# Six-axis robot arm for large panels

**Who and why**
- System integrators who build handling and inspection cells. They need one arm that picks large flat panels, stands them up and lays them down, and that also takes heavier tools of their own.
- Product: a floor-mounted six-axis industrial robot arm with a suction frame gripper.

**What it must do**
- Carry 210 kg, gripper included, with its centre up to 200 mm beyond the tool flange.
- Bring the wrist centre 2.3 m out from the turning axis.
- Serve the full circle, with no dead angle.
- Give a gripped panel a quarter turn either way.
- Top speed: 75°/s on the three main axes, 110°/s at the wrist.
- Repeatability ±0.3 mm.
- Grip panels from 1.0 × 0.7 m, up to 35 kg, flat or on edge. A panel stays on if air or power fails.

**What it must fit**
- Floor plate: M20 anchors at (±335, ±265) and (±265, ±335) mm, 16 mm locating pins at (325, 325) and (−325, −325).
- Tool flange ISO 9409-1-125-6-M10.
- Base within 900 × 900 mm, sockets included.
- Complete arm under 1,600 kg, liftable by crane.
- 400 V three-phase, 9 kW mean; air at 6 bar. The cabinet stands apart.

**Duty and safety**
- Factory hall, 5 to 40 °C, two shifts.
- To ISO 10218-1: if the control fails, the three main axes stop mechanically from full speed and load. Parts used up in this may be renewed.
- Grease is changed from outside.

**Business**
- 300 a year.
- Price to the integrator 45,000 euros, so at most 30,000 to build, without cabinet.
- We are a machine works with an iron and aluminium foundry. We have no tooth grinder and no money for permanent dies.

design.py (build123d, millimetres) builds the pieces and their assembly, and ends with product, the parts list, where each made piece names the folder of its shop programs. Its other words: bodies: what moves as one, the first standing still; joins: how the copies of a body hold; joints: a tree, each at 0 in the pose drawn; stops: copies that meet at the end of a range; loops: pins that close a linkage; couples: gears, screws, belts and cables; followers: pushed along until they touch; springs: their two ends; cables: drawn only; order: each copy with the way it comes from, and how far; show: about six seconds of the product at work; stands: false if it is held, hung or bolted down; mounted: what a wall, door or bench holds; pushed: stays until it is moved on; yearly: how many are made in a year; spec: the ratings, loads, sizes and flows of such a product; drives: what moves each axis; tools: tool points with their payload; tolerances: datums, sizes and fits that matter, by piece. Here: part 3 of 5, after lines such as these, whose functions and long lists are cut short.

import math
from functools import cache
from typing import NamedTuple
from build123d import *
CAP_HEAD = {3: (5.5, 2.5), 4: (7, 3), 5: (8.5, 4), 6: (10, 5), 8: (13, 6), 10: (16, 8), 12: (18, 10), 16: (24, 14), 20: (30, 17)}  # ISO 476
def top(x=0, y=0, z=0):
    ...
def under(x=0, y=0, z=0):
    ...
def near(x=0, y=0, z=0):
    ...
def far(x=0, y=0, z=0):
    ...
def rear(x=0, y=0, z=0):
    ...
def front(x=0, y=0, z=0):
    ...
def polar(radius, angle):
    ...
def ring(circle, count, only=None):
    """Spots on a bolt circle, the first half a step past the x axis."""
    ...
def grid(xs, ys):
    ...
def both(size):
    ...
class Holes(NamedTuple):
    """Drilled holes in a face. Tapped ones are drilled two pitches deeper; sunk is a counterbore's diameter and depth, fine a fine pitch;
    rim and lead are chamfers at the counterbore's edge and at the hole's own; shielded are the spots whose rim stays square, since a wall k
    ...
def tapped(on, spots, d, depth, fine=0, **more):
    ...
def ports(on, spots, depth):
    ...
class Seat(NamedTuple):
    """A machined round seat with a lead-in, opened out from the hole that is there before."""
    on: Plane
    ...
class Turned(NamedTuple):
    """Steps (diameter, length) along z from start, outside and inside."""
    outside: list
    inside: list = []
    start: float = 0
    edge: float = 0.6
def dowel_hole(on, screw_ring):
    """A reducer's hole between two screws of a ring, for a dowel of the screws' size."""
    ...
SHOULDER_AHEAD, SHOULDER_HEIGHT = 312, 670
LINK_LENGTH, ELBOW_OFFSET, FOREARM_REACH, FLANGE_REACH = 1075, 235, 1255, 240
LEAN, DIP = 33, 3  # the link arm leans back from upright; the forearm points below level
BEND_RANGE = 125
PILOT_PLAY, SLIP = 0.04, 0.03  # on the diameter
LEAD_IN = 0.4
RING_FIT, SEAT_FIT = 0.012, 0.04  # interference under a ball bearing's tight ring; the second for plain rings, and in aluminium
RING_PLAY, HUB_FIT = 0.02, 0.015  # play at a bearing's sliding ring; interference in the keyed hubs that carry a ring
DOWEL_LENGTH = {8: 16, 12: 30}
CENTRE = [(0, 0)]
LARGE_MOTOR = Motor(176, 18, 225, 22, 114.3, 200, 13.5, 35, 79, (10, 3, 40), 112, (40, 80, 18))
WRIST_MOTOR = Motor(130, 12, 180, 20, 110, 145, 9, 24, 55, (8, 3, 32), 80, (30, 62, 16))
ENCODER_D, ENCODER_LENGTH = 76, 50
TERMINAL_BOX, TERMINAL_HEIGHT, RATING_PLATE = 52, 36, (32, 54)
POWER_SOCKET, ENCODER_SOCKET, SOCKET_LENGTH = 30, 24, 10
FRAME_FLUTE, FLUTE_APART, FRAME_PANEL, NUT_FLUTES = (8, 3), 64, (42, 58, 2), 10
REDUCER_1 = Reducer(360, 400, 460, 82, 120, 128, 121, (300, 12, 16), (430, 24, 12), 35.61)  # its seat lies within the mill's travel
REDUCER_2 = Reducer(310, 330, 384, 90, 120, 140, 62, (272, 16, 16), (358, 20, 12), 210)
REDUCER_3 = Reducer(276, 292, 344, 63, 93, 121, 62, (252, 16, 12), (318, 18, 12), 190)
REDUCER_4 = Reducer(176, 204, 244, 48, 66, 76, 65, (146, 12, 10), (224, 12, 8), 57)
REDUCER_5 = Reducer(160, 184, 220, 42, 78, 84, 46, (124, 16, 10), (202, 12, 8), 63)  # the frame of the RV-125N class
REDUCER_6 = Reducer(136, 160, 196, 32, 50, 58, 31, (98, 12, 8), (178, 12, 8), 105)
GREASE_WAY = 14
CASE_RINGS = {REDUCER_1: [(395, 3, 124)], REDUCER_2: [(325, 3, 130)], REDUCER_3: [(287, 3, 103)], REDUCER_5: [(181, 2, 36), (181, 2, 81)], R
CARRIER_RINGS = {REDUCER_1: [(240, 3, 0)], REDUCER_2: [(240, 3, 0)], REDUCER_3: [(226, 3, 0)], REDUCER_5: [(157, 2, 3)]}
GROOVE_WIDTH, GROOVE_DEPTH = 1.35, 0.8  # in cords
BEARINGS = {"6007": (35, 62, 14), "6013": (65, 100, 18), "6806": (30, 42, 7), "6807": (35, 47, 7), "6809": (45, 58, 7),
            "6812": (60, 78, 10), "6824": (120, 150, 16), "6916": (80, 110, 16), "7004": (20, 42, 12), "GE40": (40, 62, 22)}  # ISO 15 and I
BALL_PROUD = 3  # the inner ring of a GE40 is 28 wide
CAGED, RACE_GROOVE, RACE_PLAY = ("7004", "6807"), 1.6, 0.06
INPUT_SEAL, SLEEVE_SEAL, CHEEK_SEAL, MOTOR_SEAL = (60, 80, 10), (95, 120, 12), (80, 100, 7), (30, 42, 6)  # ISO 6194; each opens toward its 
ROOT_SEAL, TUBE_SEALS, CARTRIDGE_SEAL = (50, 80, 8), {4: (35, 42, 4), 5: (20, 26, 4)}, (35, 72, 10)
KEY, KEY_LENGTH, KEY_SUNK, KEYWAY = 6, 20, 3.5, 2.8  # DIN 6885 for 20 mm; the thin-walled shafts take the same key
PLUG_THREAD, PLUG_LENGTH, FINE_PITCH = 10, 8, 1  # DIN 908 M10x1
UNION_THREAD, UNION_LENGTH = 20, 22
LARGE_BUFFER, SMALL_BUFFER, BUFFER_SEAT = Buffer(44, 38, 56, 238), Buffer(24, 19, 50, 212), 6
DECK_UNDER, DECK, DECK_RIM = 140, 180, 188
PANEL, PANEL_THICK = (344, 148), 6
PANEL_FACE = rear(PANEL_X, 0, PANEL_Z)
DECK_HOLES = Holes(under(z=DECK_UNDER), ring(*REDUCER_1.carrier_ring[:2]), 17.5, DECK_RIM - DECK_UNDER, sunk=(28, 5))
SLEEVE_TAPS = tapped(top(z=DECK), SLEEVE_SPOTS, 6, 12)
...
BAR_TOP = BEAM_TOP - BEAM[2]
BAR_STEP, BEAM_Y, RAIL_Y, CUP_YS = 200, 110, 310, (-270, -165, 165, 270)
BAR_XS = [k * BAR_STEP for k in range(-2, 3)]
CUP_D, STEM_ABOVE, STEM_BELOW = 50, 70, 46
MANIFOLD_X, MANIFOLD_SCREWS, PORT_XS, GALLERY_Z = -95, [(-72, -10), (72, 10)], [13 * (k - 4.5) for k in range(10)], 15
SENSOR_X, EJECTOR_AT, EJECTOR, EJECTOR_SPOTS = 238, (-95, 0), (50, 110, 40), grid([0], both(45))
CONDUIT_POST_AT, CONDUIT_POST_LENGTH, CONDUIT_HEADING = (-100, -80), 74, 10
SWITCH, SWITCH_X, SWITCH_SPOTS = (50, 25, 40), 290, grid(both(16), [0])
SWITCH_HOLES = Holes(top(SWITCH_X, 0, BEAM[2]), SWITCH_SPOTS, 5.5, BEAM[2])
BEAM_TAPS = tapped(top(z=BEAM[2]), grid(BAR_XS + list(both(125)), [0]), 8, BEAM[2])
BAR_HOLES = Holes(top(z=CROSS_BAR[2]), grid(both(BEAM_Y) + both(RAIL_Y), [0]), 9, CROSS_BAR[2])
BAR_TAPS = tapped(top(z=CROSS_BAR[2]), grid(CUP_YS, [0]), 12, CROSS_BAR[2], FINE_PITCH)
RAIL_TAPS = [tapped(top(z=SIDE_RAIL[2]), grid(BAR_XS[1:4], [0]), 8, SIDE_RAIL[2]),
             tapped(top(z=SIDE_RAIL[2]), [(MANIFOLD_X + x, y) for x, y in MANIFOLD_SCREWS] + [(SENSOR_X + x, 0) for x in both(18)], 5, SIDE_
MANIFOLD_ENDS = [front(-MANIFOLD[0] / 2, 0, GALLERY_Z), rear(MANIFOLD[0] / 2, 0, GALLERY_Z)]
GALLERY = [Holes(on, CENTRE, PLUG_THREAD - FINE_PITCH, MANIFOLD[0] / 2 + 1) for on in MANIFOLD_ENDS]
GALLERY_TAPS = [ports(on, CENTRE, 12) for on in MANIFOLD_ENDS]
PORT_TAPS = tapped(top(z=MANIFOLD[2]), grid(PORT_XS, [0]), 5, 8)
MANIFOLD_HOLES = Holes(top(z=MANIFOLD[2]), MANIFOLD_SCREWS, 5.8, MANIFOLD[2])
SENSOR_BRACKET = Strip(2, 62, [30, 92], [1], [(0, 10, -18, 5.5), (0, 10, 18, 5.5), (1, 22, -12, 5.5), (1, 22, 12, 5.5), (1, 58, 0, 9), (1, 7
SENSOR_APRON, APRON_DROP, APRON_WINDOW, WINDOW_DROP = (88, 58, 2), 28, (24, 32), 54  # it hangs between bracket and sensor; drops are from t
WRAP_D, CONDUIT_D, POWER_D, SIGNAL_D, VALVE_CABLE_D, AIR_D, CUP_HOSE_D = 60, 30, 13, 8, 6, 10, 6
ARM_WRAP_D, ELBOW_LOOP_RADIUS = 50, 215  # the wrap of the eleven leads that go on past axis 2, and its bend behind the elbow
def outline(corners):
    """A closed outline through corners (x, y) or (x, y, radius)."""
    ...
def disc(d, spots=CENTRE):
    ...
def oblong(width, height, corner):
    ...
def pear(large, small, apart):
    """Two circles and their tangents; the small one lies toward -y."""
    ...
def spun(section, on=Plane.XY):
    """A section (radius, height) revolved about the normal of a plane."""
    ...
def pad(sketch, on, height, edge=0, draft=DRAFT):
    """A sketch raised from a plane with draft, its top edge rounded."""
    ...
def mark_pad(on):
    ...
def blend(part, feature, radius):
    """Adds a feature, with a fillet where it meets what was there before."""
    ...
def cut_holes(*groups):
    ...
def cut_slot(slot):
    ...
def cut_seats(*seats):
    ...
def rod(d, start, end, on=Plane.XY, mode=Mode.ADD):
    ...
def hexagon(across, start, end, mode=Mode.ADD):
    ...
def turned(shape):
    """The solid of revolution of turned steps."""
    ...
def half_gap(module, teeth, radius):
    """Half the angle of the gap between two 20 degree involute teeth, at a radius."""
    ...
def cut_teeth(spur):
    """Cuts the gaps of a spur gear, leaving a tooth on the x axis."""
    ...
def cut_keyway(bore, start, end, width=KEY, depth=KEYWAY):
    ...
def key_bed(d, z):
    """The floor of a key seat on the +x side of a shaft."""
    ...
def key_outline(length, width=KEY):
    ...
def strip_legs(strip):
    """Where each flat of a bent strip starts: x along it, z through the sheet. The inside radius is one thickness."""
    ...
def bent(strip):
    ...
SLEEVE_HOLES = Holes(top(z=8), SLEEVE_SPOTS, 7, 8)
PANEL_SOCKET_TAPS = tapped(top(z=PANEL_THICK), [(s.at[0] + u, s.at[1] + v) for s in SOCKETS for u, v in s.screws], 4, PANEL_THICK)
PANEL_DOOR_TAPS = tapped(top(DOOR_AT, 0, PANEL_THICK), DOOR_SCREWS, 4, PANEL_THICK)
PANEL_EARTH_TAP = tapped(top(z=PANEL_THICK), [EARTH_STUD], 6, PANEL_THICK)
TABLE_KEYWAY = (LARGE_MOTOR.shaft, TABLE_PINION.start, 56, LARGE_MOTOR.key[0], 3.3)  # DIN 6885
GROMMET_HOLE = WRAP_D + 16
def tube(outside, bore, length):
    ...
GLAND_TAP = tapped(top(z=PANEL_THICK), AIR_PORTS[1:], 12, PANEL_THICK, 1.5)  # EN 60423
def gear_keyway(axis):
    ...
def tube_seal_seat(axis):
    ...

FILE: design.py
def make_hose_bracket():
    return bent(HOSE_BRACKET)


def make_valve_plate():
    with BuildPart() as part:
        with BuildSketch():
            RectangleRounded(*VALVE_PLATE, 4)
            add(disc(9, grid(both((POSTS[1] - POSTS[0]) / 2), [0])), mode=Mode.SUBTRACT)
            add(disc(5.5, VALVE_FOOT_SPOTS), mode=Mode.SUBTRACT)
        extrude(amount=VALVE_PLATE_THICK)
    return part.part


def make_valve_cover():
    return bent(VALVE_COVER)


# ================================================================ wrist

@cache
def wrist_skin():
    with BuildPart() as part:
        add(spun(WRIST_NECK, rear()))
        blend(part, spun(WRIST_HEAD, far().rotated((0, 180, 0))), 5)
        blend(part, pad(oblong(*NECK_LAND, 6), near(NECK_LAND_X, NECK_PAD.origin.Y + 14), 14, draft=5), 4)
        for on in NECK_STOPS:
            add(pad(oblong(*NECK_STOP, 4), on.offset(-6), 6, draft=5))
        add(mark_pad(ROLL_LAND))
    return part.part


@cache
def wrist_room():
    with BuildPart() as part:
        add(spun(NECK_ROOM, rear()))
        add(spun(HEAD_ROOM, far().rotated((0, 180, 0))))
    return part.part


def make_wrist_body():
    with BuildPart() as part:
        add(wrist_skin())
        add(wrist_room(), mode=Mode.SUBTRACT)
        cut_seats(*NECK_SEATS, *HEAD_SEATS)
        cut_holes(NECK_TAPS, COLLAR_TAPS, HEAD_TAPS, IDLER_SLEEVE_TAPS, NECK_PAD_TAPS)
    return part.part


def make_bevel_cartridge():
    with BuildPart() as part:
        add(turned(CARTRIDGE))
        cut_holes(COLLAR_HOLES)
    return part.part


def make_cartridge_shim():
    with BuildPart() as part:
        with BuildSketch():
            Circle(COLLAR[0] / 2)
            Circle(NECK_SEATS[2].d / 2 + 0.5, mode=Mode.SUBTRACT)
            add(disc(6, COLLAR_SPOTS), mode=Mode.SUBTRACT)
        extrude(amount=COLLAR_SHIM)
    return part.part


def make_middle_spacer():
    return turned(MIDDLE_SPACER)


def make_inner_spacer():
    return turned(INNER_SPACER)


def fork_gap():
    """What the neck sweeps between the cheeks, seen from the side: a gable over the bevel box."""
    slope = math.radians(BEND_RANGE - 90)
    ridge = -CROSS_SHAFT + BEVEL_BOX / math.cos(slope)
    eaves = ridge - 135 * math.tan(slope)
    return outline([(-135, eaves), (0, ridge, BEVEL_BOX), (135, eaves), (135, 135), (-135, 135)])


@cache
def swing_casting():
    with BuildPart() as part:
        with BuildSketch(near()):
            Circle(CHEEK_RADIUS)
            Rectangle(2 * CHEEK_RADIUS, 20 - SWING_FOOT, align=(Align.CENTER, Align.MAX))
        extrude(amount=SWING_SIDE, both=True)
        for side, edge in zip(both(1), CHEEK_EDGES):
            fillet([e for e in part.edges() if side * e.center().Y > 1 and e.center().Z > SWING_FOOT], edge)
        add(spun(SWING_TAPER, top().rotated((0, 0, -90))), mode=Mode.INTERSECT)
        add(pad(pear(*CASE_RADII, CROSS_SHAFT), near(y=-84), -CASE_FACE - 84, 3))
        extrude(near(y=FORK_FAR) * fork_gap(), FORK_FAR - FORK_NEAR, mode=Mode.SUBTRACT)
        for on in (BEND_LAND, TWIST_LAND):
            add(mark_pad(on))
        # the rooms of the side gears and of the last bevel pair
        with BuildSketch(near(y=POCKET_FLOOR)) as pocket:
            Circle(POCKET_RADII[0])
            with Locations((0, -CROSS_SHAFT)):
                Circle(POCKET_RADII[1])
            fillet(pocket.vertices().filter_by(lambda v: -CROSS_SHAFT + 1 < v.Y < -1), 8)
        extrude(amount=40, mode=Mode.SUBTRACT)
        rod(NEAR_CHEEK_SEATS[0].before, POCKET_FLOOR, 0, far(), Mode.SUBTRACT)
        add(spun(HEAD_RELIEF, far()), mode=Mode.SUBTRACT)
        add(spun([(0, POCKET_FLOOR), (28, POCKET_FLOOR), (28, 34, 10), (0, 34)], far(z=-CROSS_SHAFT)), mode=Mode.SUBTRACT)
        rod(FOOT_SEAT.before, SWING_FOOT, -CROSS_SHAFT - 8, mode=Mode.SUBTRACT)
    return part.part


def make_swing_housing():
    with BuildPart() as part:
        add(swing_casting())
        cut_seats(COLLAR_SEAT, *NEAR_CHEEK_SEATS, FAR_CHEEK_SEAT, FOOT_SEAT, TWIST_BEARING_SEAT)
        cut_holes(FAR_CHEEK_TAPS, FOOT_TAPS, GEAR_COVER_TAPS, BEVEL_SLEEVE_TAPS, SWING_GREASE_WAY, SWING_GREASE)
    return part.part


def make_idler_sleeve():
    with BuildPart() as part:
        add(turned(IDLER_SLEEVE))
        cut_holes(IDLER_SLEEVE_HOLES)
    return part.part


def make_bevel_sleeve():
    with BuildPart() as part:
        add(turned(BEVEL_SLEEVE))
        cut_holes(BEVEL_SLEEVE_HOLES)
    return part.part


def make_bevel_shaft():
    with BuildPart() as part:
        add(turned(BEVEL_SHAFT))
        for z in BEVEL_KEYS:
            extrude(key_bed(20, z) * key_outline(SHORT_KEY), KEY, mode=Mode.SUBTRACT)
        cut_holes(BEVEL_TAP)
    return part.part

def make_bearing_spacer():
    return turned(BEARING_SPACER)


def side_gear(blank, spur):
    with BuildPart() as part:
        add(turned(blank))
        cut_keyway(20, 0, spur.width)
        cut_teeth(spur)
    return part.part


def make_idler_gear():
    return side_gear(IDLER_GEAR, IDLER_TEETH)


def make_cross_gear():
    return side_gear(CROSS_GEAR, CROSS_TEETH)


@cache
def gear_cover_casting():
    return pad(pear(*GEAR_COVER_RADII, CROSS_SHAFT), top(), GEAR_COVER_THICK, 5, 3)


def make_gear_cover():
    with BuildPart() as part:
        add(gear_cover_casting())
        cut_holes(GEAR_COVER_HOLES, COVER_BRACKET_TAPS)
    return part.part


def make_cover_bracket():
    return bent(COVER_BRACKET)


def make_reducer_cover():
    with BuildPart() as part:
        add(turned(REDUCER_COVER))
        cut_holes(REDUCER_COVER_HOLES, COVER_GREASE)
    return part.part


def make_tool_flange():
    with BuildPart() as part:
        add(turned(TOOL_FLANGE))
        extrude(MARK_ARM_TAPS.on * disc(60), 5, mode=Mode.SUBTRACT)
        cut_holes(FLANGE_HOLES, TOOL_TAPS, TOOL_PIN_HOLE, MARK_ARM_TAPS)
        cut_slot(FLANGE_SLOT)
    return part.part


def make_mark_arm():
    return bent(MARK_ARM)


# ================================================================ gripper

def make_gripper_adapter():
    with BuildPart() as part:
        add(turned(ADAPTER))
        cut_holes(ADAPTER_HOLES, ADAPTER_PIN_HOLE, ADAPTER_TAPS)
    return part.part


def make_gripper_post():
    return tube(*GRIPPER_POST, POST_LENGTH)


def make_conduit_post():
    return tube(*GRIPPER_POST, CONDUIT_POST_LENGTH)


def make_hub_plate():
    with BuildPart() as part:
        with BuildSketch():
            RectangleRounded(*HUB_PLATE, 10)
            add(disc(9, POST_SPOTS + BEAM_SPOTS + [CONDUIT_POST_AT] + [(EJECTOR_AT[0] + x, y) for x, y in EJECTOR_SPOTS]), mode=Mode.SUBTRACT)
        extrude(amount=HUB_PLATE_THICK)
    return part.part


def drilled_bar(size, *holes):
    with BuildPart() as part:
        Box(*size, align=(Align.CENTER, Align.CENTER, Align.MIN))
        cut_holes(*holes)
    return part.part


def make_gripper_beam():
    return drilled_bar(BEAM, BEAM_TAPS, SWITCH_HOLES)


def make_cross_bar():
    return drilled_bar(CROSS_BAR, BAR_HOLES, BAR_TAPS)


def make_side_rail():
    return drilled_bar(SIDE_RAIL, *RAIL_TAPS)


def make_manifold():
    return drilled_bar(MANIFOLD, *GALLERY, *GALLERY_TAPS, PORT_TAPS, MANIFOLD_HOLES)


def make_sensor_bracket():
    return bent(SENSOR_BRACKET)


def make_sensor_apron():
    with BuildPart() as part:
        with BuildSketch():
            with Locations((-APRON_DROP, 0)):
                RectangleRounded(*SENSOR_APRON[:2], 4)
            with Locations((-WINDOW_DROP, 0)):
                RectangleRounded(*APRON_WINDOW, 2, mode=Mode.SUBTRACT)
            add(disc(5.5, SENSOR_TAPS.spots), mode=Mode.SUBTRACT)
        extrude(amount=SENSOR_APRON[2])
    return part.part


# ================================================================ bought units and standard parts

def motor_section(m):
    """A servo's frame: a square whose corners are stepped back to clear its screws."""
    half, notch = m.frame / 2, m.circle / 2 / math.sqrt(2) - m.hole
    quarter = [(half, notch - 0.1 * m.frame), (half - 0.05 * m.frame, notch - 0.07 * m.frame), (half - 0.06 * m.frame, notch), (notch + 4, notch)]
    quarter += [(y, x) for x, y in quarter[::-1]]
    return outline([tuple(Vector(*p).rotate(Axis.Z, angle))[:2] for angle in (0, 90, 180, 270) for p in quarter])


def power_socket(m):
    return Plane((m.frame / 2 + TERMINAL_HEIGHT * (m is LARGE_MOTOR) + 4, 0, m.brake + TERMINAL_BOX * 0.75 - m.length), (0, 0, 1), (1, 0, 0))


ENCODER_SOCKET_FACE = Plane((ENCODER_D / 2 + 22, 0, -ENCODER_LENGTH / 2), (0, 0, 1), (1, 0, 0))


def motor_bearing_seats(m):
    return -m.bearing[2] - 4, m.brake - m.length + 3


def motor_bearing(m):
    bore, outside, width = m.bearing
    return tube(outside, bore, width)


def stator(m):
    """Frame, winding and end shields; z = 0 is the flange's face and the shaft points to +z."""
    with BuildPart() as part:
        extrude(oblong(m.frame, m.frame, m.hole), -m.flange)
        extrude(motor_section(m), m.brake - m.length)
        if m is LARGE_MOTOR:
            with PolarLocations(m.frame / 2, 4), Locations(*[(0, y, (m.brake - m.length - m.flange) / 2) for y in both(FLUTE_APART / 2)]):
                Box(2 * FRAME_FLUTE[1], FRAME_FLUTE[0], m.length - m.brake - m.flange, mode=Mode.SUBTRACT)
        else:
            for side in (front, rear):
                extrude(side(z=-0.3 * m.length).offset(m.frame / 2) * oblong(*FRAME_PANEL[:2], 4), -FRAME_PANEL[2], mode=Mode.SUBTRACT)
        rod(m.pilot - PILOT_PLAY, 0, 3)
        add(pad(oblong(TERMINAL_BOX, TERMINAL_BOX, 5), power_socket(m).offset(-TERMINAL_HEIGHT - 8), TERMINAL_HEIGHT + 8, 2, 0))
        rod(POWER_SOCKET, 0, SOCKET_LENGTH, power_socket(m))
        rod(m.rotor + 2, m.brake - m.length + 24, -m.flange - 14, mode=Mode.SUBTRACT)
        rod(m.bearing[0] + 0.1, -m.length, 3, mode=Mode.SUBTRACT)
        for z in motor_bearing_seats(m):
            rod(m.bearing[1] + 0.06, z - 0.03, z + m.bearing[2] + 0.03, mode=Mode.SUBTRACT)
        extrude(disc(m.hole, ring(m.circle, 4)), -m.flange, mode=Mode.SUBTRACT)
        extrude(far(0, m.frame / 2, -0.55 * m.length) * oblong(*RATING_PLATE, 2), 0.5)
        if m is WRIST_MOTOR:
            cut_seats(Seat(top(z=3), *MOTOR_SEAL[1:], lead=LEAD_IN))
    return part.part


def rotor(m):
    width, height, length = m.key
    fit, shoulder = (HUB_FIT, PINION_START) if m is WRIST_MOTOR else (0, 3)
    with BuildPart() as part:
        rod(m.shaft + fit, 0, m.shaft_length)
        chamfer(part.edges().sort_by(Axis.Z)[-1], LEAD_IN)
        rod(m.bearing[0] - 0.06, m.brake - m.length, shoulder)
        rod(m.rotor, m.brake - m.length + 24.2, -m.flange - 14.2)
        rod(20, -m.length - 20, 0)
        extrude(Plane((m.shaft / 2 - 2, 0, 9 + length / 2), (0, 0, 1), (1, 0, 0)) * key_outline(length, width - 0.02), height + 2)
        cut_holes(ROTOR_TAPS[m])
    return part.part


ROTOR_TAPS = {m: tapped(top(z=m.shaft_length), CENTRE, *size) for m, size in ((LARGE_MOTOR, (10, 22)), (WRIST_MOTOR, (8, 19)))}  # DIN 332-D


def sunk_heads(on, spots, d):
    """The heads of a bought unit's own screws, in their counterbores."""
    extrude(on * disc(CAP_HEAD[d][0] + 2, spots), -d, mode=Mode.SUBTRACT)
    for x, y in spots:
        add(on.location * Pos(x, y, -d) * cap_screw(d, d))


def brake(m):
    with BuildPart() as part:
        extrude(top(z=-m.length) * motor_section(m), m.brake)
        rod(21, -m.length, 0, mode=Mode.SUBTRACT)
        sunk_heads(under(z=-m.length), [polar(0.44 * m.frame, a + 28) for a in (0, 90, 180, 270)], 4)
    return part.part


def encoder():
    with BuildPart() as part:
        add(pad(disc(ENCODER_D + 4), under(), ENCODER_LENGTH, 4, 2))
        extrude(ENCODER_SOCKET_FACE * oblong(38, 38, 3), -40)
        rod(ENCODER_SOCKET, 0, SOCKET_LENGTH, ENCODER_SOCKET_FACE)
        rod(21, -22, 0, mode=Mode.SUBTRACT)
        sunk_heads(under(z=-ENCODER_LENGTH), ring(ENCODER_D - 16, 4), 3)
    return part.part


def plug_tail(d):
    """Where the cable leaves an elbow plug with a coupling thread of d."""
    return rear(2.6 * d, 0, 2.2 * d)


def elbow_plug(d):
    tail = plug_tail(d)
    with BuildPart() as part:
        rod(d + 8, 0, 0.8 * d)
        extrude(disc(6, ring(d + 11, NUT_FLUTES)), 0.8 * d, mode=Mode.SUBTRACT)
        rod(d + 3, 0, 1.4 * d)
        revolve(top(z=1.4 * d) * disc(d), Axis((0.8 * d, 0, 1.4 * d), (0, 1, 0)), 90)
        rod(d + 4, -1.8 * d, -1.2 * d, tail)
        rod(0.7 * d, -1.2 * d, 0, tail)
        rod(d, 0, SOCKET_LENGTH + 2, mode=Mode.SUBTRACT)
    return part.part


def carrier_holes(r):
    circle, count, size = r.carrier_ring
    if r in (REDUCER_4, REDUCER_5):
        return Holes(top(z=r.length), ring(circle, count), size + 1, r.length, sunk=(17, 10))
    return tapped(under(), ring(circle, count), size, 2 * size)


def case_holes(r):
    circle, count, size = r.case_ring
    return Holes(under(z=r.flange_from), ring(circle, count), size + (r is not REDUCER_1), r.flange_to - r.flange_from, r is REDUCER_1)


def main_bearing_size(r):
    """Bore, outside and width of a reducer's two angular contact bearings, and where they sit."""
    width = round(r.length / 7)
    return r.carrier - 4, r.body - 8, width, (CASE_START + 4, r.flange_to - width - 2)


CASE_START = 12


def o_ring(bore, cord, z):
    with BuildPart() as part:
        Torus((bore + cord) / 2, cord / 2)
    return Pos(0, 0, z or (GROOVE_DEPTH - 0.5) * cord) * part.part


def cut_grooves(rings):
    for bore, cord, z in rings:
        width = GROOVE_WIDTH * cord
        groove = Pos(0, 0, z - width / 2) * tube(bore + 2 * cord, bore, width) if z else tube(bore + cord + width, bore + cord - width, GROOVE_DEPTH * cord)
        add(groove, mode=Mode.SUBTRACT)


def reducer_case(r):
    bore, outside, width, seats = main_bearing_size(r)
    with BuildPart() as part:
        rod(r.body - PILOT_PLAY, CASE_START, r.length)
        chamfer(part.edges().filter_by(GeomType.CIRCLE), 0.8)
        rod(r.flange, r.flange_from, r.flange_to)
        rod(r.carrier + 0.2, 0, r.length, mode=Mode.SUBTRACT)
        if r is REDUCER_1:
            cut_holes(dowel_hole(top(z=r.flange_to), r.case_ring))
        if r is REDUCER_4:
            extrude(CASE_4_FLAT * oblong(60, 20, 1), 3, mode=Mode.SUBTRACT)
        for z in seats:
            rod(outside, z, z + width, mode=Mode.SUBTRACT)
        cut_holes(case_holes(r))
        cut_grooves(CASE_RINGS.get(r, []))
    return part.part


def reducer_carrier(r):
    """Both flanges of the carrier, with the crankshafts and cycloid discs between them."""
    bore, outside, width, seats = main_bearing_size(r)
    with BuildPart() as part:
        rod(r.carrier - PILOT_PLAY, 0, r.flange_to if r is REDUCER_1 else r.length)
        chamfer(part.edges().filter_by(GeomType.CIRCLE), 0.8)
        for z in seats:
            add(Pos(0, 0, z - 0.03) * tube(outside, bore - 0.06, width + 0.06), mode=Mode.SUBTRACT)
        rod(r.bore - 0.9, {REDUCER_1: 60, REDUCER_4: 20, REDUCER_6: 20}.get(r, 0), r.length, mode=Mode.SUBTRACT)
        if r is REDUCER_1:
            rod(100, 0, r.length, mode=Mode.SUBTRACT)
            rod(142, 0, 18, mode=Mode.SUBTRACT)
        if r is REDUCER_4:
            rod(40, 0, r.length, mode=Mode.SUBTRACT)
        if r in (REDUCER_1, REDUCER_2, REDUCER_3):
            extrude(disc(GREASE_WAY, r.grease_ways), r.length, mode=Mode.SUBTRACT)
        if r in (REDUCER_3, REDUCER_6):
            cut_holes(dowel_hole(under(), r.carrier_ring))
        cut_holes(carrier_holes(r))
        cut_grooves(CARRIER_RINGS.get(r, []))
    return part.part


def main_bearing(r):
    bore, outside, width, _ = main_bearing_size(r)
    return tube(outside, bore, width)


CENTRE_HUB_TAPS = tapped(top(z=CENTRE_GEAR_Z - DECK), CENTRE_GEAR_SPOTS, 8, 8.5)


def reducer_1_input():
    with BuildPart() as part:
        rod(120 + RING_FIT, 60.1, GEAR_ROOF + 16 - DECK)
        rod(176, -CENTRE_HUB_TAPS.depth, 0, CENTRE_HUB_TAPS.on)
        rod(100, 0, 200, mode=Mode.SUBTRACT)
        cut_holes(CENTRE_HUB_TAPS)
    return part.part


def input_gear(r):
    """The gear that comes with reducer 2 or 3, bored for the motor; z = 0 is the motor's flange."""
    with BuildPart() as part:
        add(turned(Turned([(INPUT_SEAL[0], 84), (34, r.length - 69), (42, 28)], [(LARGE_MOTOR.shaft, 75), (11, 64), (18, r.length - 96)], start=4)))
        cut_keyway(*TABLE_KEYWAY)
    return part.part


def reducer_4_input():
    seat = SHAFTS[4][2] - CARRIER_4
    with BuildPart() as part:
        rod(64, 20.1, seat + 30)
        rod(SHAFTS[4][1], 0, seat, mode=Mode.SUBTRACT)
        cut_seats(Seat(top(z=seat + 30), SHAFT_SEAT[4], 30))
        cut_keyway(SHAFT_SEAT[4], seat, seat + 30)
    return part.part


def stub_input(r, d, journal, stub):
    """The input shaft of a wrist reducer: its journal, and the keyed stub that takes a mitre gear."""
    with BuildPart() as part:
        rod(r.bore - 1, *journal)
        rod(d + HUB_FIT, *stub)
        chamfer(part.edges().sort_by(Axis.Z)[0], LEAD_IN)
        extrude(key_bed(d, sum(stub) / 2) * key_outline(KEY_LENGTH, KEY - 0.02), KEY)
    return part.part


def mitre_gear(teeth, face, hub, length, bore, recess=()):
    """A straight mitre gear with its apex at the origin, its hub toward +z and a tooth on the x axis."""
    cone = MITRE_MODULE * teeth / math.sqrt(2)
    inner = 1 - face / cone

    def at(height, across=0.0, share=1.0):
        return Vector((cone + height) / math.sqrt(2), across, (cone - height) / math.sqrt(2)) * share

    def flank(height, side):
        along, across = polar(cone + height, side * half_gap(MITRE_MODULE, teeth * math.sqrt(2), cone + height))
        return along - cone, across

    rim = [at(h * MITRE_MODULE, share=s) for h, s in ((-1.6, inner), (1, inner), (1, 1), (-2, 1))]
    section = [(0, rim[0].Z), *((p.X, p.Z) for p in rim), (hub / 2, rim[-1].Z), (hub / 2, length - LEAD_IN), (hub / 2 - LEAD_IN, length), (0, length)]
    heights = [h * MITRE_MODULE for h in (-1.25, -0.5, 0, 0.5, 1.2)]
    gap = [flank(h, 1) for h in heights] + [flank(h, -1) for h in heights[::-1]]
    cutter = Solid.make_loft([Wire.make_polygon([at(*p, share) for p in gap]) for share in (inner - 0.03, 1.03)], ruled=True)
    with BuildPart() as part:
        add(spun(section))
        with PolarLocations(0, teeth, 180 / teeth):
            add(cutter, mode=Mode.SUBTRACT)
        cut_seats(Seat(top(z=length), bore, length))
        cut_keyway(bore, 0, length)
        for d, depth in recess:
            rod(d, 0, depth, mode=Mode.SUBTRACT)
    return part.part


def race(name, thirds, groove, play=0):
    """Steps of a ring's face toward the balls, so many thirds of the section out from the bore, with the groove that holds their cage."""
    bore, outside, width = BEARINGS[name]
    d = bore + thirds * round((outside - bore) / 3) + play
    return [(d, 1.5), (d + groove, width - 3), (d, 1.5)] if name in CAGED else [(d, width)]


@cache
def inner_ring(name):
    bore, _, width = BEARINGS[name]
    ends = [(bore + 5, BALL_PROUD)] * (name == "GE40")
    proud = BALL_PROUD * len(ends)
    return turned(Turned(ends + race(name, 1, -RACE_GROOVE) + ends, [(bore, width + 2 * proud)], -proud, 0.3))


@cache
def outer_ring(name):
    """The outer ring; it takes in the balls unless their cage is a piece of its own."""
    _, outside, width = BEARINGS[name]
    return turned(Turned([(outside, width)], race(name, 1 + (name in CAGED), RACE_GROOVE, RACE_PLAY), edge=0.3))


def ball_cage(name):
    (outside, width), (bore, _) = race(name, 2, RACE_GROOVE)[1], race(name, 1, -RACE_GROOVE, RACE_PLAY)[1]
    return turned(Turned([(outside, width - RACE_PLAY)], [(bore, width - RACE_PLAY)], 1.5 + RACE_PLAY / 2, 0.1))


def lip_seal(bore, outside, width):
    r0, r1 = bore / 2, outside / 2
    wall = min(2, (r1 - r0) / 3)
    return spun([(r0 + wall / 2, 0), (r1, 0), (r1, width), (r1 - wall, width), (r1 - wall, wall), (r0 + 1.5 * wall, wall), (r0 + wall, width - wall / 2), (r0 - RING_PLAY, width - wall)])


@cache
def cap_screw(d, length):
    head, key = CAP_HEAD[d]
    with BuildPart() as part:
        add(spun([(0, -length), (d / 2 - 0.5, -length), (d / 2, 0.5 - length), (d / 2, 0), (head / 2, 0), (head / 2, 0.9 * d), (head / 2 - 0.09 * d, d), (0, d)]))
        hexagon(key, 0.45 * d, d, Mode.SUBTRACT)
    return part.part


def sunk_screw(d, length):
    with BuildPart() as part:
        add(spun([(0, -length), (d / 2 - 0.6, -length), (d / 2, 0.6 - length), (d / 2, (d - SUNK_HEAD) / 2), (SUNK_HEAD / 2, 0), (0, 0)]))
        hexagon(4, -2.6, 0, Mode.SUBTRACT)
    return part.part


def end_washer():
    (d, thick), hole = END_WASHER, BEVEL_TAP.d + 0.6
    return spun([(hole / 2, -thick), (d / 2, -thick), (d / 2, -1), (d / 2 - 1, 0), (SUNK_HEAD / 2, 0), (hole / 2, (hole - SUNK_HEAD) / 2)])


def set_screw(d, length):
    with BuildPart() as part:
        add(spun([(0, -length), (d / 2 - 1, -length), (d / 2, 1 - length), (d / 2, 0), (0, 0)]))
        hexagon(d / 2, -2, 0, Mode.SUBTRACT)
    return part.part


def pin(d, start, end):
    with BuildPart() as part:
        rod(d, start, end)
        chamfer(part.edges().filter_by(GeomType.CIRCLE), 0.6)
    return part.part


def dowel(d):
    """Half of it stands on each side of a joint's face."""
    return Pos(0, 0, -DOWEL_LENGTH[d] / 2) * pin(d, 0, DOWEL_LENGTH[d])


def parallel_key(length):
    with BuildPart() as part:
        extrude(key_outline(length - 0.1, KEY - 0.02), KEY)
    return part.part


def screw_plug(d=PLUG_THREAD, length=PLUG_LENGTH):
    with BuildPart() as part:
        rod(d, -length, 0)
        rod(1.1 * d + 3, 0, 0.1 * d + 2)
        hexagon(d / 2, -0.2 * d, d, Mode.SUBTRACT)
    return part.part


def grommet(wrap):
    """Slit on one side, so that it goes round the wrap."""
    r0, r1 = wrap / 2, GROMMET_HOLE / 2
    with BuildPart() as part:
        add(spun([(r0, -3, 2), (r1 + 2, -3), (r1 + 2, 0), (r1, 0), (r1, HUB_COVER_THICK), (r1 + 4, HUB_COVER_THICK), (r1 + 4, HUB_COVER_THICK + 4, 2), (r0, HUB_COVER_THICK + 4, 2)]))
        with Locations((0, r1)):
            Box(0.4, r1, r1, mode=Mode.SUBTRACT)
    return part.part


def air_fitting(thread, hose):
    """A straight push-in fitting, twice as high as its hose is wide."""
    with BuildPart() as part:
        rod(thread, -0.8 * thread, 0)
        hexagon(hose + 4, 0, hose)
        rod(hose + 3, hose, 2 * hose)
        rod(0.6 * thread, -thread, hose, mode=Mode.SUBTRACT)
        rod(hose, hose, 2 * hose, mode=Mode.SUBTRACT)
    return part.part


def cable_gland():
    with BuildPart() as part:
        rod(12, -8, 0)
        hexagon(15, 0, 4)
        rod(13, 4, 9)
        hexagon(15, 9, 20)
        rod(VALVE_CABLE_D, -8, 20, mode=Mode.SUBTRACT)
    return part.part


def cable_tie(d):
    with BuildPart() as part:
        rod(d + 1.4, *both(TIE_WIDTH / 2))
        with Locations((d / 2 + 2, 0)):
            Box(6, 9, TIE_WIDTH + 3)
        rod(d - 1.4, *both(TIE_WIDTH), mode=Mode.SUBTRACT)
    return part.part


def panel_socket(socket):
    with BuildPart() as part:
        extrude(oblong(socket.span + 10, SOCKET_WIDTH, 4), 4)
        extrude(oblong(socket.span - 10, SOCKET_WIDTH, 4), 29)
        extrude(top(z=18) * oblong(*socket.window, 2), 12, mode=Mode.SUBTRACT)
        for d, spots in socket.pins:
            extrude(top(z=18) * disc(d, spots), 8)
        extrude(oblong(socket.window[0] - 2, socket.window[1] - 2, 3), -16)
        extrude(disc(4.5, socket.screws), 4, mode=Mode.SUBTRACT)
    return part.part


def nut(thread, across, height):
    with BuildPart() as part:
        hexagon(across, 0, height)
        rod(thread, 0, height, mode=Mode.SUBTRACT)
    return part.part


def bulkhead_union():
    """Takes a hose on each side of a plate."""
    with BuildPart() as part:
        rod(UNION_THREAD, -UNION_LENGTH, 0)
        hexagon(24, 0, 5)
        rod(AIR_D + 8, 5, 2 * AIR_D)
        rod(AIR_D, -UNION_LENGTH, 2 * AIR_D, mode=Mode.SUBTRACT)
    return part.part


LUG_THICK, LUG_BARREL = 1, rear(8, 0, 3)


def earth_lug():
    with BuildPart() as part:
        extrude(disc(11) + Pos(5, 0) * oblong(10, 5, 1), LUG_THICK)
        rod(5.6, 0, 6, LUG_BARREL)
        rod(6.5, 0, LUG_THICK, mode=Mode.SUBTRACT)
    return part.part


def clamp_pad():
    """Bonded into the harness clamp and slit toward the wall; the clamp's screws squeeze it by 2 mm onto the wrap."""
    half, depth = HARNESS_CLAMP.legs[2] / 2 + HARNESS_CLAMP.thick, HARNESS_CLAMP.legs[1] + 3 * HARNESS_CLAMP.thick + 2
    with BuildPart() as part:
        extrude(near() * outline([(-half, 0), (half, 0), (half, depth, 6), (-half, depth, 6)]), HARNESS_CLAMP.width / 2 - 2, both=True)
        rod(WRAP_D, *both(HARNESS_CLAMP.width), near(z=WRAP_OFF_WALL), Mode.SUBTRACT)
        Box(2, HARNESS_CLAMP.width, WRAP_OFF_WALL, mode=Mode.SUBTRACT)
    return part.part


CLIP_HEIGHT = 26
CLIP_TAP = tapped(under(), CENTRE, 5, 7)
END_CLAMP_HEIGHT, END_CLAMP_TAP = 42, tapped(under(), CENTRE, 8, 19)


def conduit_clip(height=CLIP_HEIGHT, tap=CLIP_TAP, play=1):
    with BuildPart() as part:
        rod(CONDUIT_D + 12, -10, 10, near(z=height))
        Box(26, 20, height - 12, align=(Align.CENTER, Align.CENTER, Align.MIN))
        rod(CONDUIT_D + play, -10, 10, near(z=height), Mode.SUBTRACT)
        cut_holes(tap)
    return part.part


HOLDER_LUG, HOLDER_SLIT = 10, 3
HOLDER_NUTS = {wrap: tapped(top(wrap / 2 + 14, 0, HOLDER_HEIGHT - HOLDER_SLIT / 2), CENTRE, 6, HOLDER_LUG) for wrap in (WRAP_D, ARM_WRAP_D)}


def harness_holder(wrap):
    """A hinged, rubber-lined clamp; the screw across its slit draws it onto the wrap."""
    with BuildPart() as part:
        rod(wrap + 14, -14, 14, near(z=HOLDER_HEIGHT))
        rod(10, -10, 10, near(-wrap / 2 - 8, 0, HOLDER_HEIGHT))
        rod(24, 0, HOLDER_HEIGHT - wrap / 2 - 2)
        rod(8, -HOLDER_STUD, 0)
        with Locations((HOLDER_NUTS[wrap].on.origin.X - 5, 0, HOLDER_HEIGHT)):
            Box(24, 20, 2 * HOLDER_LUG + HOLDER_SLIT)
            Box(26, 30, HOLDER_SLIT, mode=Mode.SUBTRACT)
        rod(wrap, -14, 14, near(z=HOLDER_HEIGHT), Mode.SUBTRACT)
        rod(6.6, 0, HOLDER_LUG + HOLDER_SLIT, HOLDER_NUTS[wrap].on, Mode.SUBTRACT)
        cut_holes(HOLDER_NUTS[wrap])
    return part.part


VALVE_INLET = ports(front(-VALVE_BLOCK[0] / 2, 12, 20), CENTRE, 10)
VALVE_OUTLETS = ports(rear(VALVE_BLOCK[0] / 2, 0, 20), grid((8, -12), [0]), 10)  # drive air, blow-off
VALVE_TAPS = [tapped(top(z=VALVE_BLOCK[2]), VALVE_SPOTS, 5, 12), tapped(under(), [(x, -y) for x, y in VALVE_FOOT_SPOTS], 5, 12),
              ports(top(z=VALVE_BLOCK[2]), VALVE_PORTS, 10), VALVE_INLET, VALVE_OUTLETS]
EJECTOR_TAPS = tapped(under(), EJECTOR_SPOTS, 8, 19)
EJECTOR_INLETS = ports(top(z=EJECTOR[2]), [(-14, 12), (4, -4)], 10)  # drive air, blow-off
EJECTOR_OUTLETS, EJECTOR_GAUGE = ports(front(-EJECTOR[0] / 2, 0, 20), grid(both(30), [0]), 10), tapped(near(16, -EJECTOR[1] / 2, 30), CENTRE, 5, 6)
EJECTOR_THREADS = [EJECTOR_TAPS, EJECTOR_INLETS, EJECTOR_OUTLETS, EJECTOR_GAUGE]
SILENCER = (26, 34)
SWITCH_TAPS, SWITCH_PORT = tapped(under(), SWITCH_SPOTS, 5, 12), tapped(front(-SWITCH[0] / 2, 0, 30), CENTRE, 5, 6)
SENSOR, SENSOR_TAPS = (36, 40, 26), tapped(under(), grid([0], both(12)), 5, 12)


def block_unit(size, *taps):
    with BuildPart() as part:
        add(pad(oblong(*size[:2], 4), top(), size[2], 2, 0))
        cut_holes(*taps)
    return part.part


def ejector():
    with BuildPart() as part:
        add(block_unit(EJECTOR, *EJECTOR_THREADS))
        add(pad(disc(SILENCER[0]), far(0, EJECTOR[1] / 2, EJECTOR[2] / 2), SILENCER[1], 3, 0))
    return part.part


def cup_stem():
    """A sprung level compensator; z = 0 is the underside of its hexagon."""
    with BuildPart() as part:
        rod(12, -CROSS_BAR[2] - 8, 0)
        hexagon(17, 0, 6)
        rod(14, 6, 36)
        rod(8, -CROSS_BAR[2] - STEM_BELOW, STEM_ABOVE - 14)
        rod(11, STEM_ABOVE - 14, STEM_ABOVE)
        rod(3, -CROSS_BAR[2] - STEM_BELOW, STEM_ABOVE, mode=Mode.SUBTRACT)
    return part.part


def suction_cup():
    r = CUP_D / 2
    return spun([(4, 9), (9, 9), (9, 0), (r - 4, -4), (10, -9), (r, -18), (r, -19), (r - 2, -19), (2, -9), (2, -1), (4, -1)])


# ================================================================ where everything stands

def at(frame, *point):
    return [round(v, 3) for v in (frame * Pos(*point)).position]


def way(frame, *direction):
    return [round(v, 6) for v in (frame * Pos(*(direction or (0, 0, 1)))).position - frame.position]


def up(z):
    return Pos(0, 0, z)


def spin(angle):
    return Rot(0, 0, angle)


def meshed(driver, driver_teeth, follower, teeth, contact):
    """The follower's place, turned about its axis until a gap faces the driver's tooth at the point of contact."""
    angles, tangents = [], []
    for place in (driver, follower):
        x, y, _ = (place.inverse() * contact).position
        angles.append(math.degrees(math.atan2(y, x)))
        tangents.append(Vector(way(place, -y, x, 0)))
    sense = math.copysign(1, tangents[0].dot(tangents[1]))
    return follower * spin(angles[1] + sense * (0.5 - angles[0] * driver_teeth / 360) % 1 * 360 / teeth)


def between(a, b):
    return Pos((a.position + b.position) / 2)


def screws(frame, holes, grip=0):
    return [frame * place for place in holes.places(grip)]


FLIP = Rot(180, 0, 0)
FLOOR = Location()

LINK = Pos(-SHOULDER_AHEAD, 0, SHOULDER_HEIGHT) * Rot(0, LEAN, 0)
ARM = LINK * up(LINK_LENGTH) * Rot(0, -LEAN - DIP, 0)
FOREARM = ARM * Plane(ROOT_FACE.origin, (0, 0, 1), ROOT_FACE.z_dir).location
WRIST = ARM * Pos(-FOREARM_REACH, 0, ELBOW_OFFSET)
SWING = WRIST * Rot(0, DIP, 0)
TOOL = SWING * up(-FLANGE_REACH)

# The balancer is shortest, and has no lever, when the link arm stands upright.
CRANK_AT = LINK * Pos(CRANK, BALANCER_Y, 0)
PULL = Vector(TRUNNION_X, BALANCER_Y, SHOULDER_HEIGHT) - CRANK_AT.position
CAN = Pos(TRUNNION_X, BALANCER_Y, SHOULDER_HEIGHT) * Rot(0, math.degrees(math.atan2(PULL.X, PULL.Z)), 0)
ROD = CAN * up(EYE_REACH - PULL.length)
EYE = CAN * Plane((0, 0, -PULL.length), (0, 0, 1), (0, 1, 0)).location
SPRING_FITTED = round(EYE_REACH + ROD_LENGTH - PULL.length - CAN_FLOOR, 2)
GUIDE_AT = CAN * up(CAN_FRONT)
SPRING_AT = {which: CAN * up(CAN_FLOOR - sunk) for which, sunk in SPRING_SUNK.items()}

REDUCERS = {1: REDUCER_1, 2: REDUCER_2, 3: REDUCER_3, 4: REDUCER_4, 5: REDUCER_5, 6: REDUCER_6}
REDUCER_AT = {1: up(DECK), 2: far(-SHOULDER_AHEAD, CARRIER_2, SHOULDER_HEIGHT).location, 3: ARM * far(y=CARRIER_3).location, 4: WRIST * rear(CARRIER_4).location,
              5: WRIST * far(y=CARRIER_5).location, 6: TOOL * up(FLANGE_THICK)}
CASE_AT = {**REDUCER_AT, 2: LINK * far(y=CARRIER_2).location, 3: LINK * far(0, CARRIER_3, LINK_LENGTH).location, 5: SWING * far(y=CARRIER_5).location}
SHAFT_LINE = WRIST * rear().location
GEAR_AT = {axis: ARM * front(x, 0, ELBOW_OFFSET).location for axis, x in GEAR_PLANE.items()}
MOTOR_AT = {1: MOTOR_1_FACE.location * FLIP, 2: MOTOR_2_FACE.location * spin(-90) * FLIP, 3: ARM * MOTOR_3_FACE.location * spin(-90) * FLIP,
            **{axis: ARM * on.location * spin(90 if axis == 6 else 180) * FLIP for axis, on in WRIST_MOTOR_FACES.items()}}
MOTORS = {axis: LARGE_MOTOR if axis < 4 else WRIST_MOTOR for axis in MOTOR_AT}
ROTOR_AT = {**MOTOR_AT, 1: meshed(FLOOR, CENTRE_TEETH.teeth, MOTOR_AT[1], PINION_TEETH.teeth, between(FLOOR, MOTOR_AT[1])),
            **{axis: meshed(gear, SHAFT_TEETH[axis], MOTOR_AT[axis], MOTOR_TEETH[axis], between(gear, MOTOR_AT[axis])) for axis, gear in GEAR_AT.items()}}
ENCODER_AT = {axis: MOTOR_AT[axis] * up(-m.length) for axis, m in MOTORS.items()}
PLUG_TURN = {1: 0, 2: 90, 3: 90, 4: 180, 5: 180, 6: 180}
POWER_PLUG_AT = {axis: MOTOR_AT[axis] * power_socket(m).location * spin(PLUG_TURN[axis]) for axis, m in MOTORS.items()}
ENCODER_PLUG_AT = {axis: ENCODER_AT[axis] * ENCODER_SOCKET_FACE.location * spin(PLUG_TURN[axis] + 35 * (axis == 1)) for axis in MOTORS}
BEND_MITRE = meshed(SHAFT_LINE, LARGE_MITRE[0], WRIST * far().location, LARGE_MITRE[0], WRIST * Pos(1, 1, 0))
IDLER_SLEEVE_AT, BEVEL_SLEEVE_AT = WRIST * near().location, SWING * near(z=-CROSS_SHAFT).location
IDLER = meshed(SHAFT_LINE, SMALL_MITRE[0], IDLER_SLEEVE_AT, SMALL_MITRE[0], WRIST * Pos(1, -1, 0))
CROSS = meshed(IDLER, IDLER_TEETH.teeth, BEVEL_SLEEVE_AT, CROSS_TEETH.teeth, SWING * up(-CROSS_SHAFT / 2))
TWIST_MITRE = meshed(CROSS, SMALL_MITRE[0], SWING * under(z=-CROSS_SHAFT).location, SMALL_MITRE[0], SWING * Pos(0, -1, -CROSS_SHAFT - 1))
LARGE_HUB, SMALL_HUB = 68, 44  # from the apex to the end of a mitre gear's hub
LARGE_RECESS, SMALL_RECESS = [(BEARINGS["6807"][1] + RING_PLAY, SMALL_HUB - 1), (43, SMALL_HUB + 1)], [(26, 20)]
FLANGE_AT = REDUCER_AT[6] * FLIP
GEAR_COVER_AT = SWING * near(y=CASE_FACE).location
REDUCER_COVER_AT = CASE_AT[5] * up(REDUCER_5.flange_to)

PANEL_AT = PANEL_FACE.location
DOOR_PLACE = PANEL_AT * Pos(DOOR_AT, 0, PANEL_THICK)
BOARD_AT = DOOR_PLACE * up(DOOR_THICK - STANDOFF) * FLIP
SOCKET_AT = [PANEL_AT * Pos(*socket.at, PANEL_THICK) for socket in SOCKETS]
STAY_AT = STAY_TAPS.places()[0] * Pos(*HARNESS_STAY.holes[0][1:3]).inverse()
ELBOW_CLAMP_AT = ARM * ELBOW_CLAMP_TAPS.on.location * spin(90) * Pos(-ELBOW_CLAMP.holes[0][1], 0, 0)
WRAP_TIE_AT = [STAY_AT * strip_legs(HARNESS_STAY)[2] * far(x + WRAP_TIE / 2 + 2.56, y, HARNESS_STAY.thick / 2 + 5).location for _, x, y, _ in HARNESS_STAY.holes[2:]]
ELBOW_TIE_AT = [ELBOW_CLAMP_AT * strip_legs(ELBOW_CLAMP)[2] * far(32, y, -19.4).location for _, _, y, _ in ELBOW_CLAMP.holes[2:4]]
LOW_TIE_AT = under(380, -16, 540).location
BUNDLE_TIE_AT = [ARM * Plane(point, heading.cross(Axis.Z.direction), heading).location for point, heading in (((-312, -110, 330), Vector(1, -1.5, -0.8)), ((-122, -161, 267), Vector(1, 0, -0.1)))]
HUB_COVER_AT = [LINK * on.location for on in HUB_FACES]
HUB_STAY_AT = [place * Pos(HUB_COVER_SPOTS[0][0] + HUB_STAY.holes[0][1], 0, HUB_COVER_THICK) * spin(180) for place in HUB_COVER_AT]
HUB_HOLDER_AT = [place * strip_legs(HUB_STAY)[1] * Pos(HUB_STAY.holes[2][1], 0, 0) * FLIP * spin(90) for place in HUB_STAY_AT]
SLIDER_AT = STOP_LINE.location * up(STOP_TRAVEL)
BUFFER_TAPS = [(FLOOR, taps) for taps in SHOULDER_BUFFER_TAPS] + [(ARM, taps) for taps in ELBOW_BUFFER_TAPS]
BUFFER_AT = [frame * taps.on.location for frame, taps in BUFFER_TAPS]
END_WASHER_AT = [shaft * up(SIDE_GEAR_AT + IDLER_TEETH.width + END_WASHER[1]) for shaft in (IDLER, CROSS)]
AIR_PLATE_AT = ARM * AIR_FACE.location
VALVE_AT = FOREARM * Plane((POST_TOP, 0, sum(POSTS) / 2), (0, 0, 1), (1, 0, 0)).location
VALVE_BLOCK_AT = VALVE_AT * up(VALVE_PLATE_THICK)
HOLDER_AT, RISER_HOLDER_AT = FOREARM * HOLDER_TAP.places()[0] * spin(90), RISER_TAP.places()[0] * spin(90)
EAR_HOLDER_AT = EAR_HOLDER_TAP.places()[0]
HOLDERS = {WRAP_D: [RISER_HOLDER_AT, EAR_HOLDER_AT, HUB_HOLDER_AT[0]], ARM_WRAP_D: [HUB_HOLDER_AT[1], HOLDER_AT]}
BRACKET_FOOT = Pos(-HOSE_BRACKET.holes[0][1], 0, 0)
BRACKET_AT = [FOREARM * FOREARM_PAD.location * spin(-90) * BRACKET_FOOT, WRIST * NECK_PAD.location * BRACKET_FOOT,
              GEAR_COVER_AT * COVER_BRACKET_TAPS.on.location * spin(90) * BRACKET_FOOT, FLANGE_AT * MARK_ARM_TAPS.on.location * spin(-90) * BRACKET_FOOT]
CLIP_AT = [place * strip_legs(strip)[2] * Pos(strip.holes[2][1], 0, strip.thick) for place, strip in zip(BRACKET_AT, (HOSE_BRACKET, HOSE_BRACKET, COVER_BRACKET))]
ZERO_MARKS = [("Base", BASE_LAND.side(8).location), ("Carousel", TABLE_LAND.location),
              ("Carousel", DRUM_LAND.side(8).location), ("Link arm", LINK * LINK_LANDS[0].side(8).location),
              ("Link arm", LINK * LINK_LANDS[1].side(8).location), ("Elbow housing", ARM * ELBOW_LAND.side(8).location),
              ("Axis 4 reducer case", CASE_AT[4] * CASE_4_FLAT.location), ("Wrist body", WRIST * ROLL_LAND.location),
              ("Wrist body", WRIST * near(NECK_MARK_X, NECK_PAD.origin.Y).location * spin(90)), ("Swing housing", SWING * BEND_LAND.location),
              ("Swing housing", SWING * TWIST_LAND.location), ("Mark arm", BRACKET_AT[3] * strip_legs(MARK_ARM)[2] * Pos(MARK_ARM.legs[2] - 7, 0, MARK_ARM.thick) * spin(90))]

HUB_PLATE_AT = TOOL * up(BEAM_TOP)
EJECTOR_PLACE = HUB_PLATE_AT * Pos(*EJECTOR_AT, HUB_PLATE_THICK)
BAR_AT = [TOOL * Pos(x, 0, BAR_TOP - CROSS_BAR[2]) * spin(90) for x in BAR_XS]
RAIL_AT = [TOOL * Pos(0, y, BAR_TOP) for y in both(RAIL_Y)]
MANIFOLD_AT = [rail * Pos(MANIFOLD_X, 0, SIDE_RAIL[2]) for rail in RAIL_AT]
STEM_AT = [TOOL * Pos(x, y, BAR_TOP) for half in (CUP_YS[:2], CUP_YS[:1:-1]) for x in BAR_XS for y in half]
PORT_AT = [place for manifold in MANIFOLD_AT for place in screws(manifold, PORT_TAPS)]
SENSOR_BRACKET_AT = RAIL_AT[0] * Pos(SENSOR_X, 0, SIDE_RAIL[2]) * spin(-90) * Pos(-SENSOR_BRACKET.holes[0][1], 0, 0)
APRON_AT = SENSOR_BRACKET_AT * strip_legs(SENSOR_BRACKET)[1] * Pos(SENSOR_BRACKET.holes[2][1], 0, 0) * FLIP
SENSOR_AT = APRON_AT * up(SENSOR_APRON[2])
SWITCH_AT = TOOL * Pos(SWITCH_X, -BEAM_Y, BEAM_TOP)
GAUGE_FITTING_AT = screws(EJECTOR_PLACE, EJECTOR_GAUGE) + screws(SWITCH_AT, SWITCH_PORT)
END_CLAMP_AT = HUB_PLATE_AT * Pos(*CONDUIT_POST_AT, HUB_PLATE_THICK + CONDUIT_POST_LENGTH) * spin(CONDUIT_HEADING)
AIR_FITTING_AT = [manifold * MANIFOLD_ENDS[0].location for manifold in MANIFOLD_AT]
PILOT_FITTING_AT = screws(VALVE_BLOCK_AT, VALVE_TAPS[2])
VALVE_FITTING_AT = screws(VALVE_BLOCK_AT, VALVE_INLET) + screws(VALVE_BLOCK_AT, VALVE_OUTLETS)
EJECTOR_FITTING_AT = screws(EJECTOR_PLACE, EJECTOR_INLETS) + screws(EJECTOR_PLACE, EJECTOR_OUTLETS)
UNION_AT = [PANEL_AT * Pos(*AIR_INLET, PANEL_THICK), AIR_PLATE_AT * Pos(*AIR_PORTS[0], PANEL_THICK)]
GLAND_AT = screws(AIR_PLATE_AT, GLAND_TAP)
LUG_AT = PANEL_AT * Pos(*EARTH_STUD) * FLIP * spin(-90)
GREASE_AT = [place for frame, port in ((FLOOR, TABLE_GREASE), (FLOOR, SHOULDER_GREASE), (ARM, ELBOW_GREASE), (ARM, DRUM_GREASE), (SWING, SWING_GREASE), (REDUCER_COVER_AT, COVER_GREASE))
             for place in screws(frame, port)]
TAPER_PLUG_AT = [place for frame, port in ((LINK, FLOOR_HOLES), (LINK, LINK_GREASE[0]), (LINK, LINK_GREASE[1]), (ARM, ELBOW_OUTLET)) for place in screws(frame, port, -1)]

KEY_AT = [SHAFT_LINE * key_bed(SHAFT_SEAT[axis], z).location for axis in SHAFTS for z in SHAFTS[axis][5]]
BEARING_AT = {"6824": [up(GEAR_ROOF)], "6013": [FOREARM * ROOT_SEAL_SEAT.on.location * up(BEARING_FLOAT)], "6809": [GEAR_AT[5] * up(gear_keyway(5)[2]) * FLIP],
              "6812": [SHAFT_LINE * up(CARTRIDGE.start)], "6807": [SHAFT_LINE * up(SMALL_HUB - 1) * FLIP], "6916": [SWING * NEAR_CHEEK_SEATS[1].on.location],
              "6007": [SWING * TWIST_BEARING_SEAT.on.location * FLIP],
              "7004": [shaft * up(z) for shaft in (IDLER, CROSS) for z in BEVEL_BEARINGS], "6806": [GEAR_AT[6] * up(SHAFT_GEARS[6].start)],
              "GE40": [CAN * seats[1].on.location for seats in CAN_BEARING_SEATS] + [EYE * EYE_SEATS[1].on.location]}

# name: thread, length, places. All are of class 12.9, and go in with thread lock.
SCREWS = {
    "Sleeve screw": (6, 16, screws(FLOOR, SLEEVE_TAPS, SLEEVE_HOLES.depth)),
    "Stop screw": (12, 25, STOP_SCREW_TAP.places()),
    "Carrier screw": (16, 55, DECK_HOLES.places() + SHOULDER_HOLES.places()),
    "Centre gear screw": (8, 25, screws(up(CENTRE_GEAR_Z), CENTRE_GEAR_HOLES)),
    "Turntable screw": (12, 80, TABLE_HOLES.places()),
    "End screw": (10, 80, [ROTOR_AT[axis] * up(END_SCREW_SEAT) for axis in (1, 2, 3)]),
    "Pinion screw": (8, 20, [ROTOR_AT[axis] * up(PINION_END + PINION_WASHER[2]) for axis in SHAFTS]),
    "Large motor screw": (12, 35, [p for axis in (1, 2, 3) for p in screws(MOTOR_AT[axis], motor_taps(under()), LARGE_MOTOR.flange)]),
    "Case screw": (12, 50, [p for axis in (2, 3) for p in screws(CASE_AT[axis], case_holes(REDUCERS[axis]))]),
    "Elbow screw": (12, 50, screws(ARM, ELBOW_HOLES)),
    "Buffer screw": (6, 16, [p for frame, taps in BUFFER_TAPS for p in screws(frame, taps, BUFFER_SEAT)]),
    "Trunnion screw": (8, 25, [p for taps in TRUNNION_TAPS for p in taps.places(TRUNNION_HOLES.depth - TRUNNION_HOLES.sunk[1])]),
    "Balancer cap screw": (8, 40, screws(CAN, CAP_TAPS, CAP_THICK)),
    "Balancer cover screw": (10, 25, screws(CAN, CAN_COVER_TAPS, CAN_COVER_THICK)),
    "Piston screw": (20, 50, [ROD * up(ROD_LENGTH + PISTON_THICK)]),
    "Guide screw": (6, 30, screws(GUIDE_AT, GUIDE_TAPS, CAP_WEB)),
    "Crank screw": (16, 100, [LINK * CRANK_SEAT.on.location * up(CRANK_PIN.start + CRANK_PIN.inside[0][1])]),
    "Hub cover screw": (6, 16, [p * up(HUB_STAY.thick * (k in (0, 5))) for taps in HUB_TAPS for k, p in enumerate(screws(LINK, taps, HUB_COVER_THICK))]),
    "Holder screw": (6, 20, [p for wrap, holders in HOLDERS.items() for holder in holders for p in screws(holder, HOLDER_NUTS[wrap], HOLDER_SLIT + HOLDER_LUG)]),
    "Panel screw": (6, 16, PANEL_TAPS.places(PANEL_THICK) + screws(ARM, AIR_TAPS, PANEL_THICK)),
    "Earth screw": (6, 16, screws(PANEL_AT, PANEL_EARTH_TAP)),
    "Bonding screw": (6, 10, FOOT_EARTH_TAP.places()),
    "Clamp screw": (6, 16, CLAMP_TAPS.places(HARNESS_CLAMP.thick) + screws(ARM, ELBOW_CLAMP_TAPS, ELBOW_CLAMP.thick)),
    "Stay screw": (6, 16, STAY_TAPS.places(HARNESS_STAY.thick)),
    "Socket screw": (4, 8, screws(PANEL_AT, PANEL_SOCKET_TAPS, 4)),
    "Door screw": (4, 6, screws(PANEL_AT, PANEL_DOOR_TAPS, DOOR_THICK)),
    "Board screw": (3, 6, [BOARD_AT * Pos(x, y, BOARD_THICK) for x, y in BOARD_HOLES]),
    "Wrist motor screw": (8, 25, [p for taps in WRIST_MOTOR_TAPS for p in screws(ARM, taps, WRIST_MOTOR.flange)]),
    "Forearm screw": (10, 35, screws(FOREARM, ROOT_HOLES)),
    "Collar screw": (5, 16, screws(SHAFT_LINE, COLLAR_HOLES)),
    "Idler sleeve screw": (5, 35, screws(IDLER_SLEEVE_AT, IDLER_SLEEVE_HOLES)),
    "Bevel sleeve screw": (5, 12, screws(BEVEL_SLEEVE_AT, BEVEL_SLEEVE_HOLES)),
    "Neck screw": (10, 80, screws(REDUCER_AT[4], carrier_holes(REDUCER_4))),
    "Head screw": (10, 90, screws(REDUCER_AT[5], carrier_holes(REDUCER_5))),
    "Wrist case screw": (8, 35, screws(CASE_AT[4], case_holes(REDUCER_4)) + screws(CASE_AT[6], case_holes(REDUCER_6))),
    "Bend case screw": (8, 55, screws(REDUCER_COVER_AT, REDUCER_COVER_HOLES)),
    "Flange screw": (8, 25, screws(FLANGE_AT, FLANGE_HOLES)),

    "Gear cover screw": (5, 12, screws(GEAR_COVER_AT, GEAR_COVER_HOLES)),
    "Bracket screw": (5, 8, [place * Pos(x, y, HOSE_BRACKET.thick) for place in BRACKET_AT for _, x, y, _ in HOSE_BRACKET.holes[:2]]),
    "Clip screw": (5, 8, [place * up(-HOSE_BRACKET.thick) * FLIP for place in CLIP_AT]),
    "Valve plate screw": (8, 20, screws(FOREARM, POST_TAPS, VALVE_PLATE_THICK)),
    "Valve screw": (5, 12, screws(VALVE_BLOCK_AT, VALVE_TAPS[1], VALVE_PLATE_THICK) + screws(VALVE_BLOCK_AT, VALVE_TAPS[0], VALVE_COVER.thick)),
    "Adapter screw": (10, 30, screws(TOOL, ADAPTER_HOLES)),
    "Post screw": (8, 110, screws(TOOL, ADAPTER_TAPS, POST_LENGTH + HUB_PLATE_THICK)),
    "Beam screw": (8, 25, [HUB_PLATE_AT * Pos(x, y, HUB_PLATE_THICK) for x, y in BEAM_SPOTS]),
    "Bar screw": (8, 25, [TOOL * Pos(x, y, BAR_TOP - CROSS_BAR[2]) * FLIP for x, y in grid(BAR_XS, both(BEAM_Y)) + grid(BAR_XS[1:4], both(RAIL_Y))]),
    "Ejector screw": (8, 25, screws(EJECTOR_PLACE, EJECTOR_TAPS, HUB_PLATE_THICK)),
    "End clamp screw": (8, 100, screws(END_CLAMP_AT, END_CLAMP_TAP, CONDUIT_POST_LENGTH + HUB_PLATE_THICK)),
    "Switch screw": (5, 30, screws(SWITCH_AT, SWITCH_TAPS, BEAM[2])),
    "Manifold screw": (5, 35, [p for manifold in MANIFOLD_AT for p in screws(manifold, MANIFOLD_HOLES)]),
    "Sensor screw": (5, 12, screws(APRON_AT, SENSOR_TAPS, SENSOR_BRACKET.thick) + [SENSOR_BRACKET_AT * Pos(x, y, SENSOR_BRACKET.thick) for _, x, y, _ in SENSOR_BRACKET.holes[:2]]),
}
SET_SCREW = (6, 6)
SET_SCREW_AT = GEAR_AT[4] * rear(SHAFT_SEAT[4] / 2 - KEY_SUNK + KEY + SET_SCREW[1], 0, GEAR_SET_TAP.on.origin.Z).location
TUBE_SEAL_AT = {axis: SHAFT_LINE * up(SHAFTS[axis][3] - tube_seal_seat(axis).depth) for axis in TUBE_SEALS}
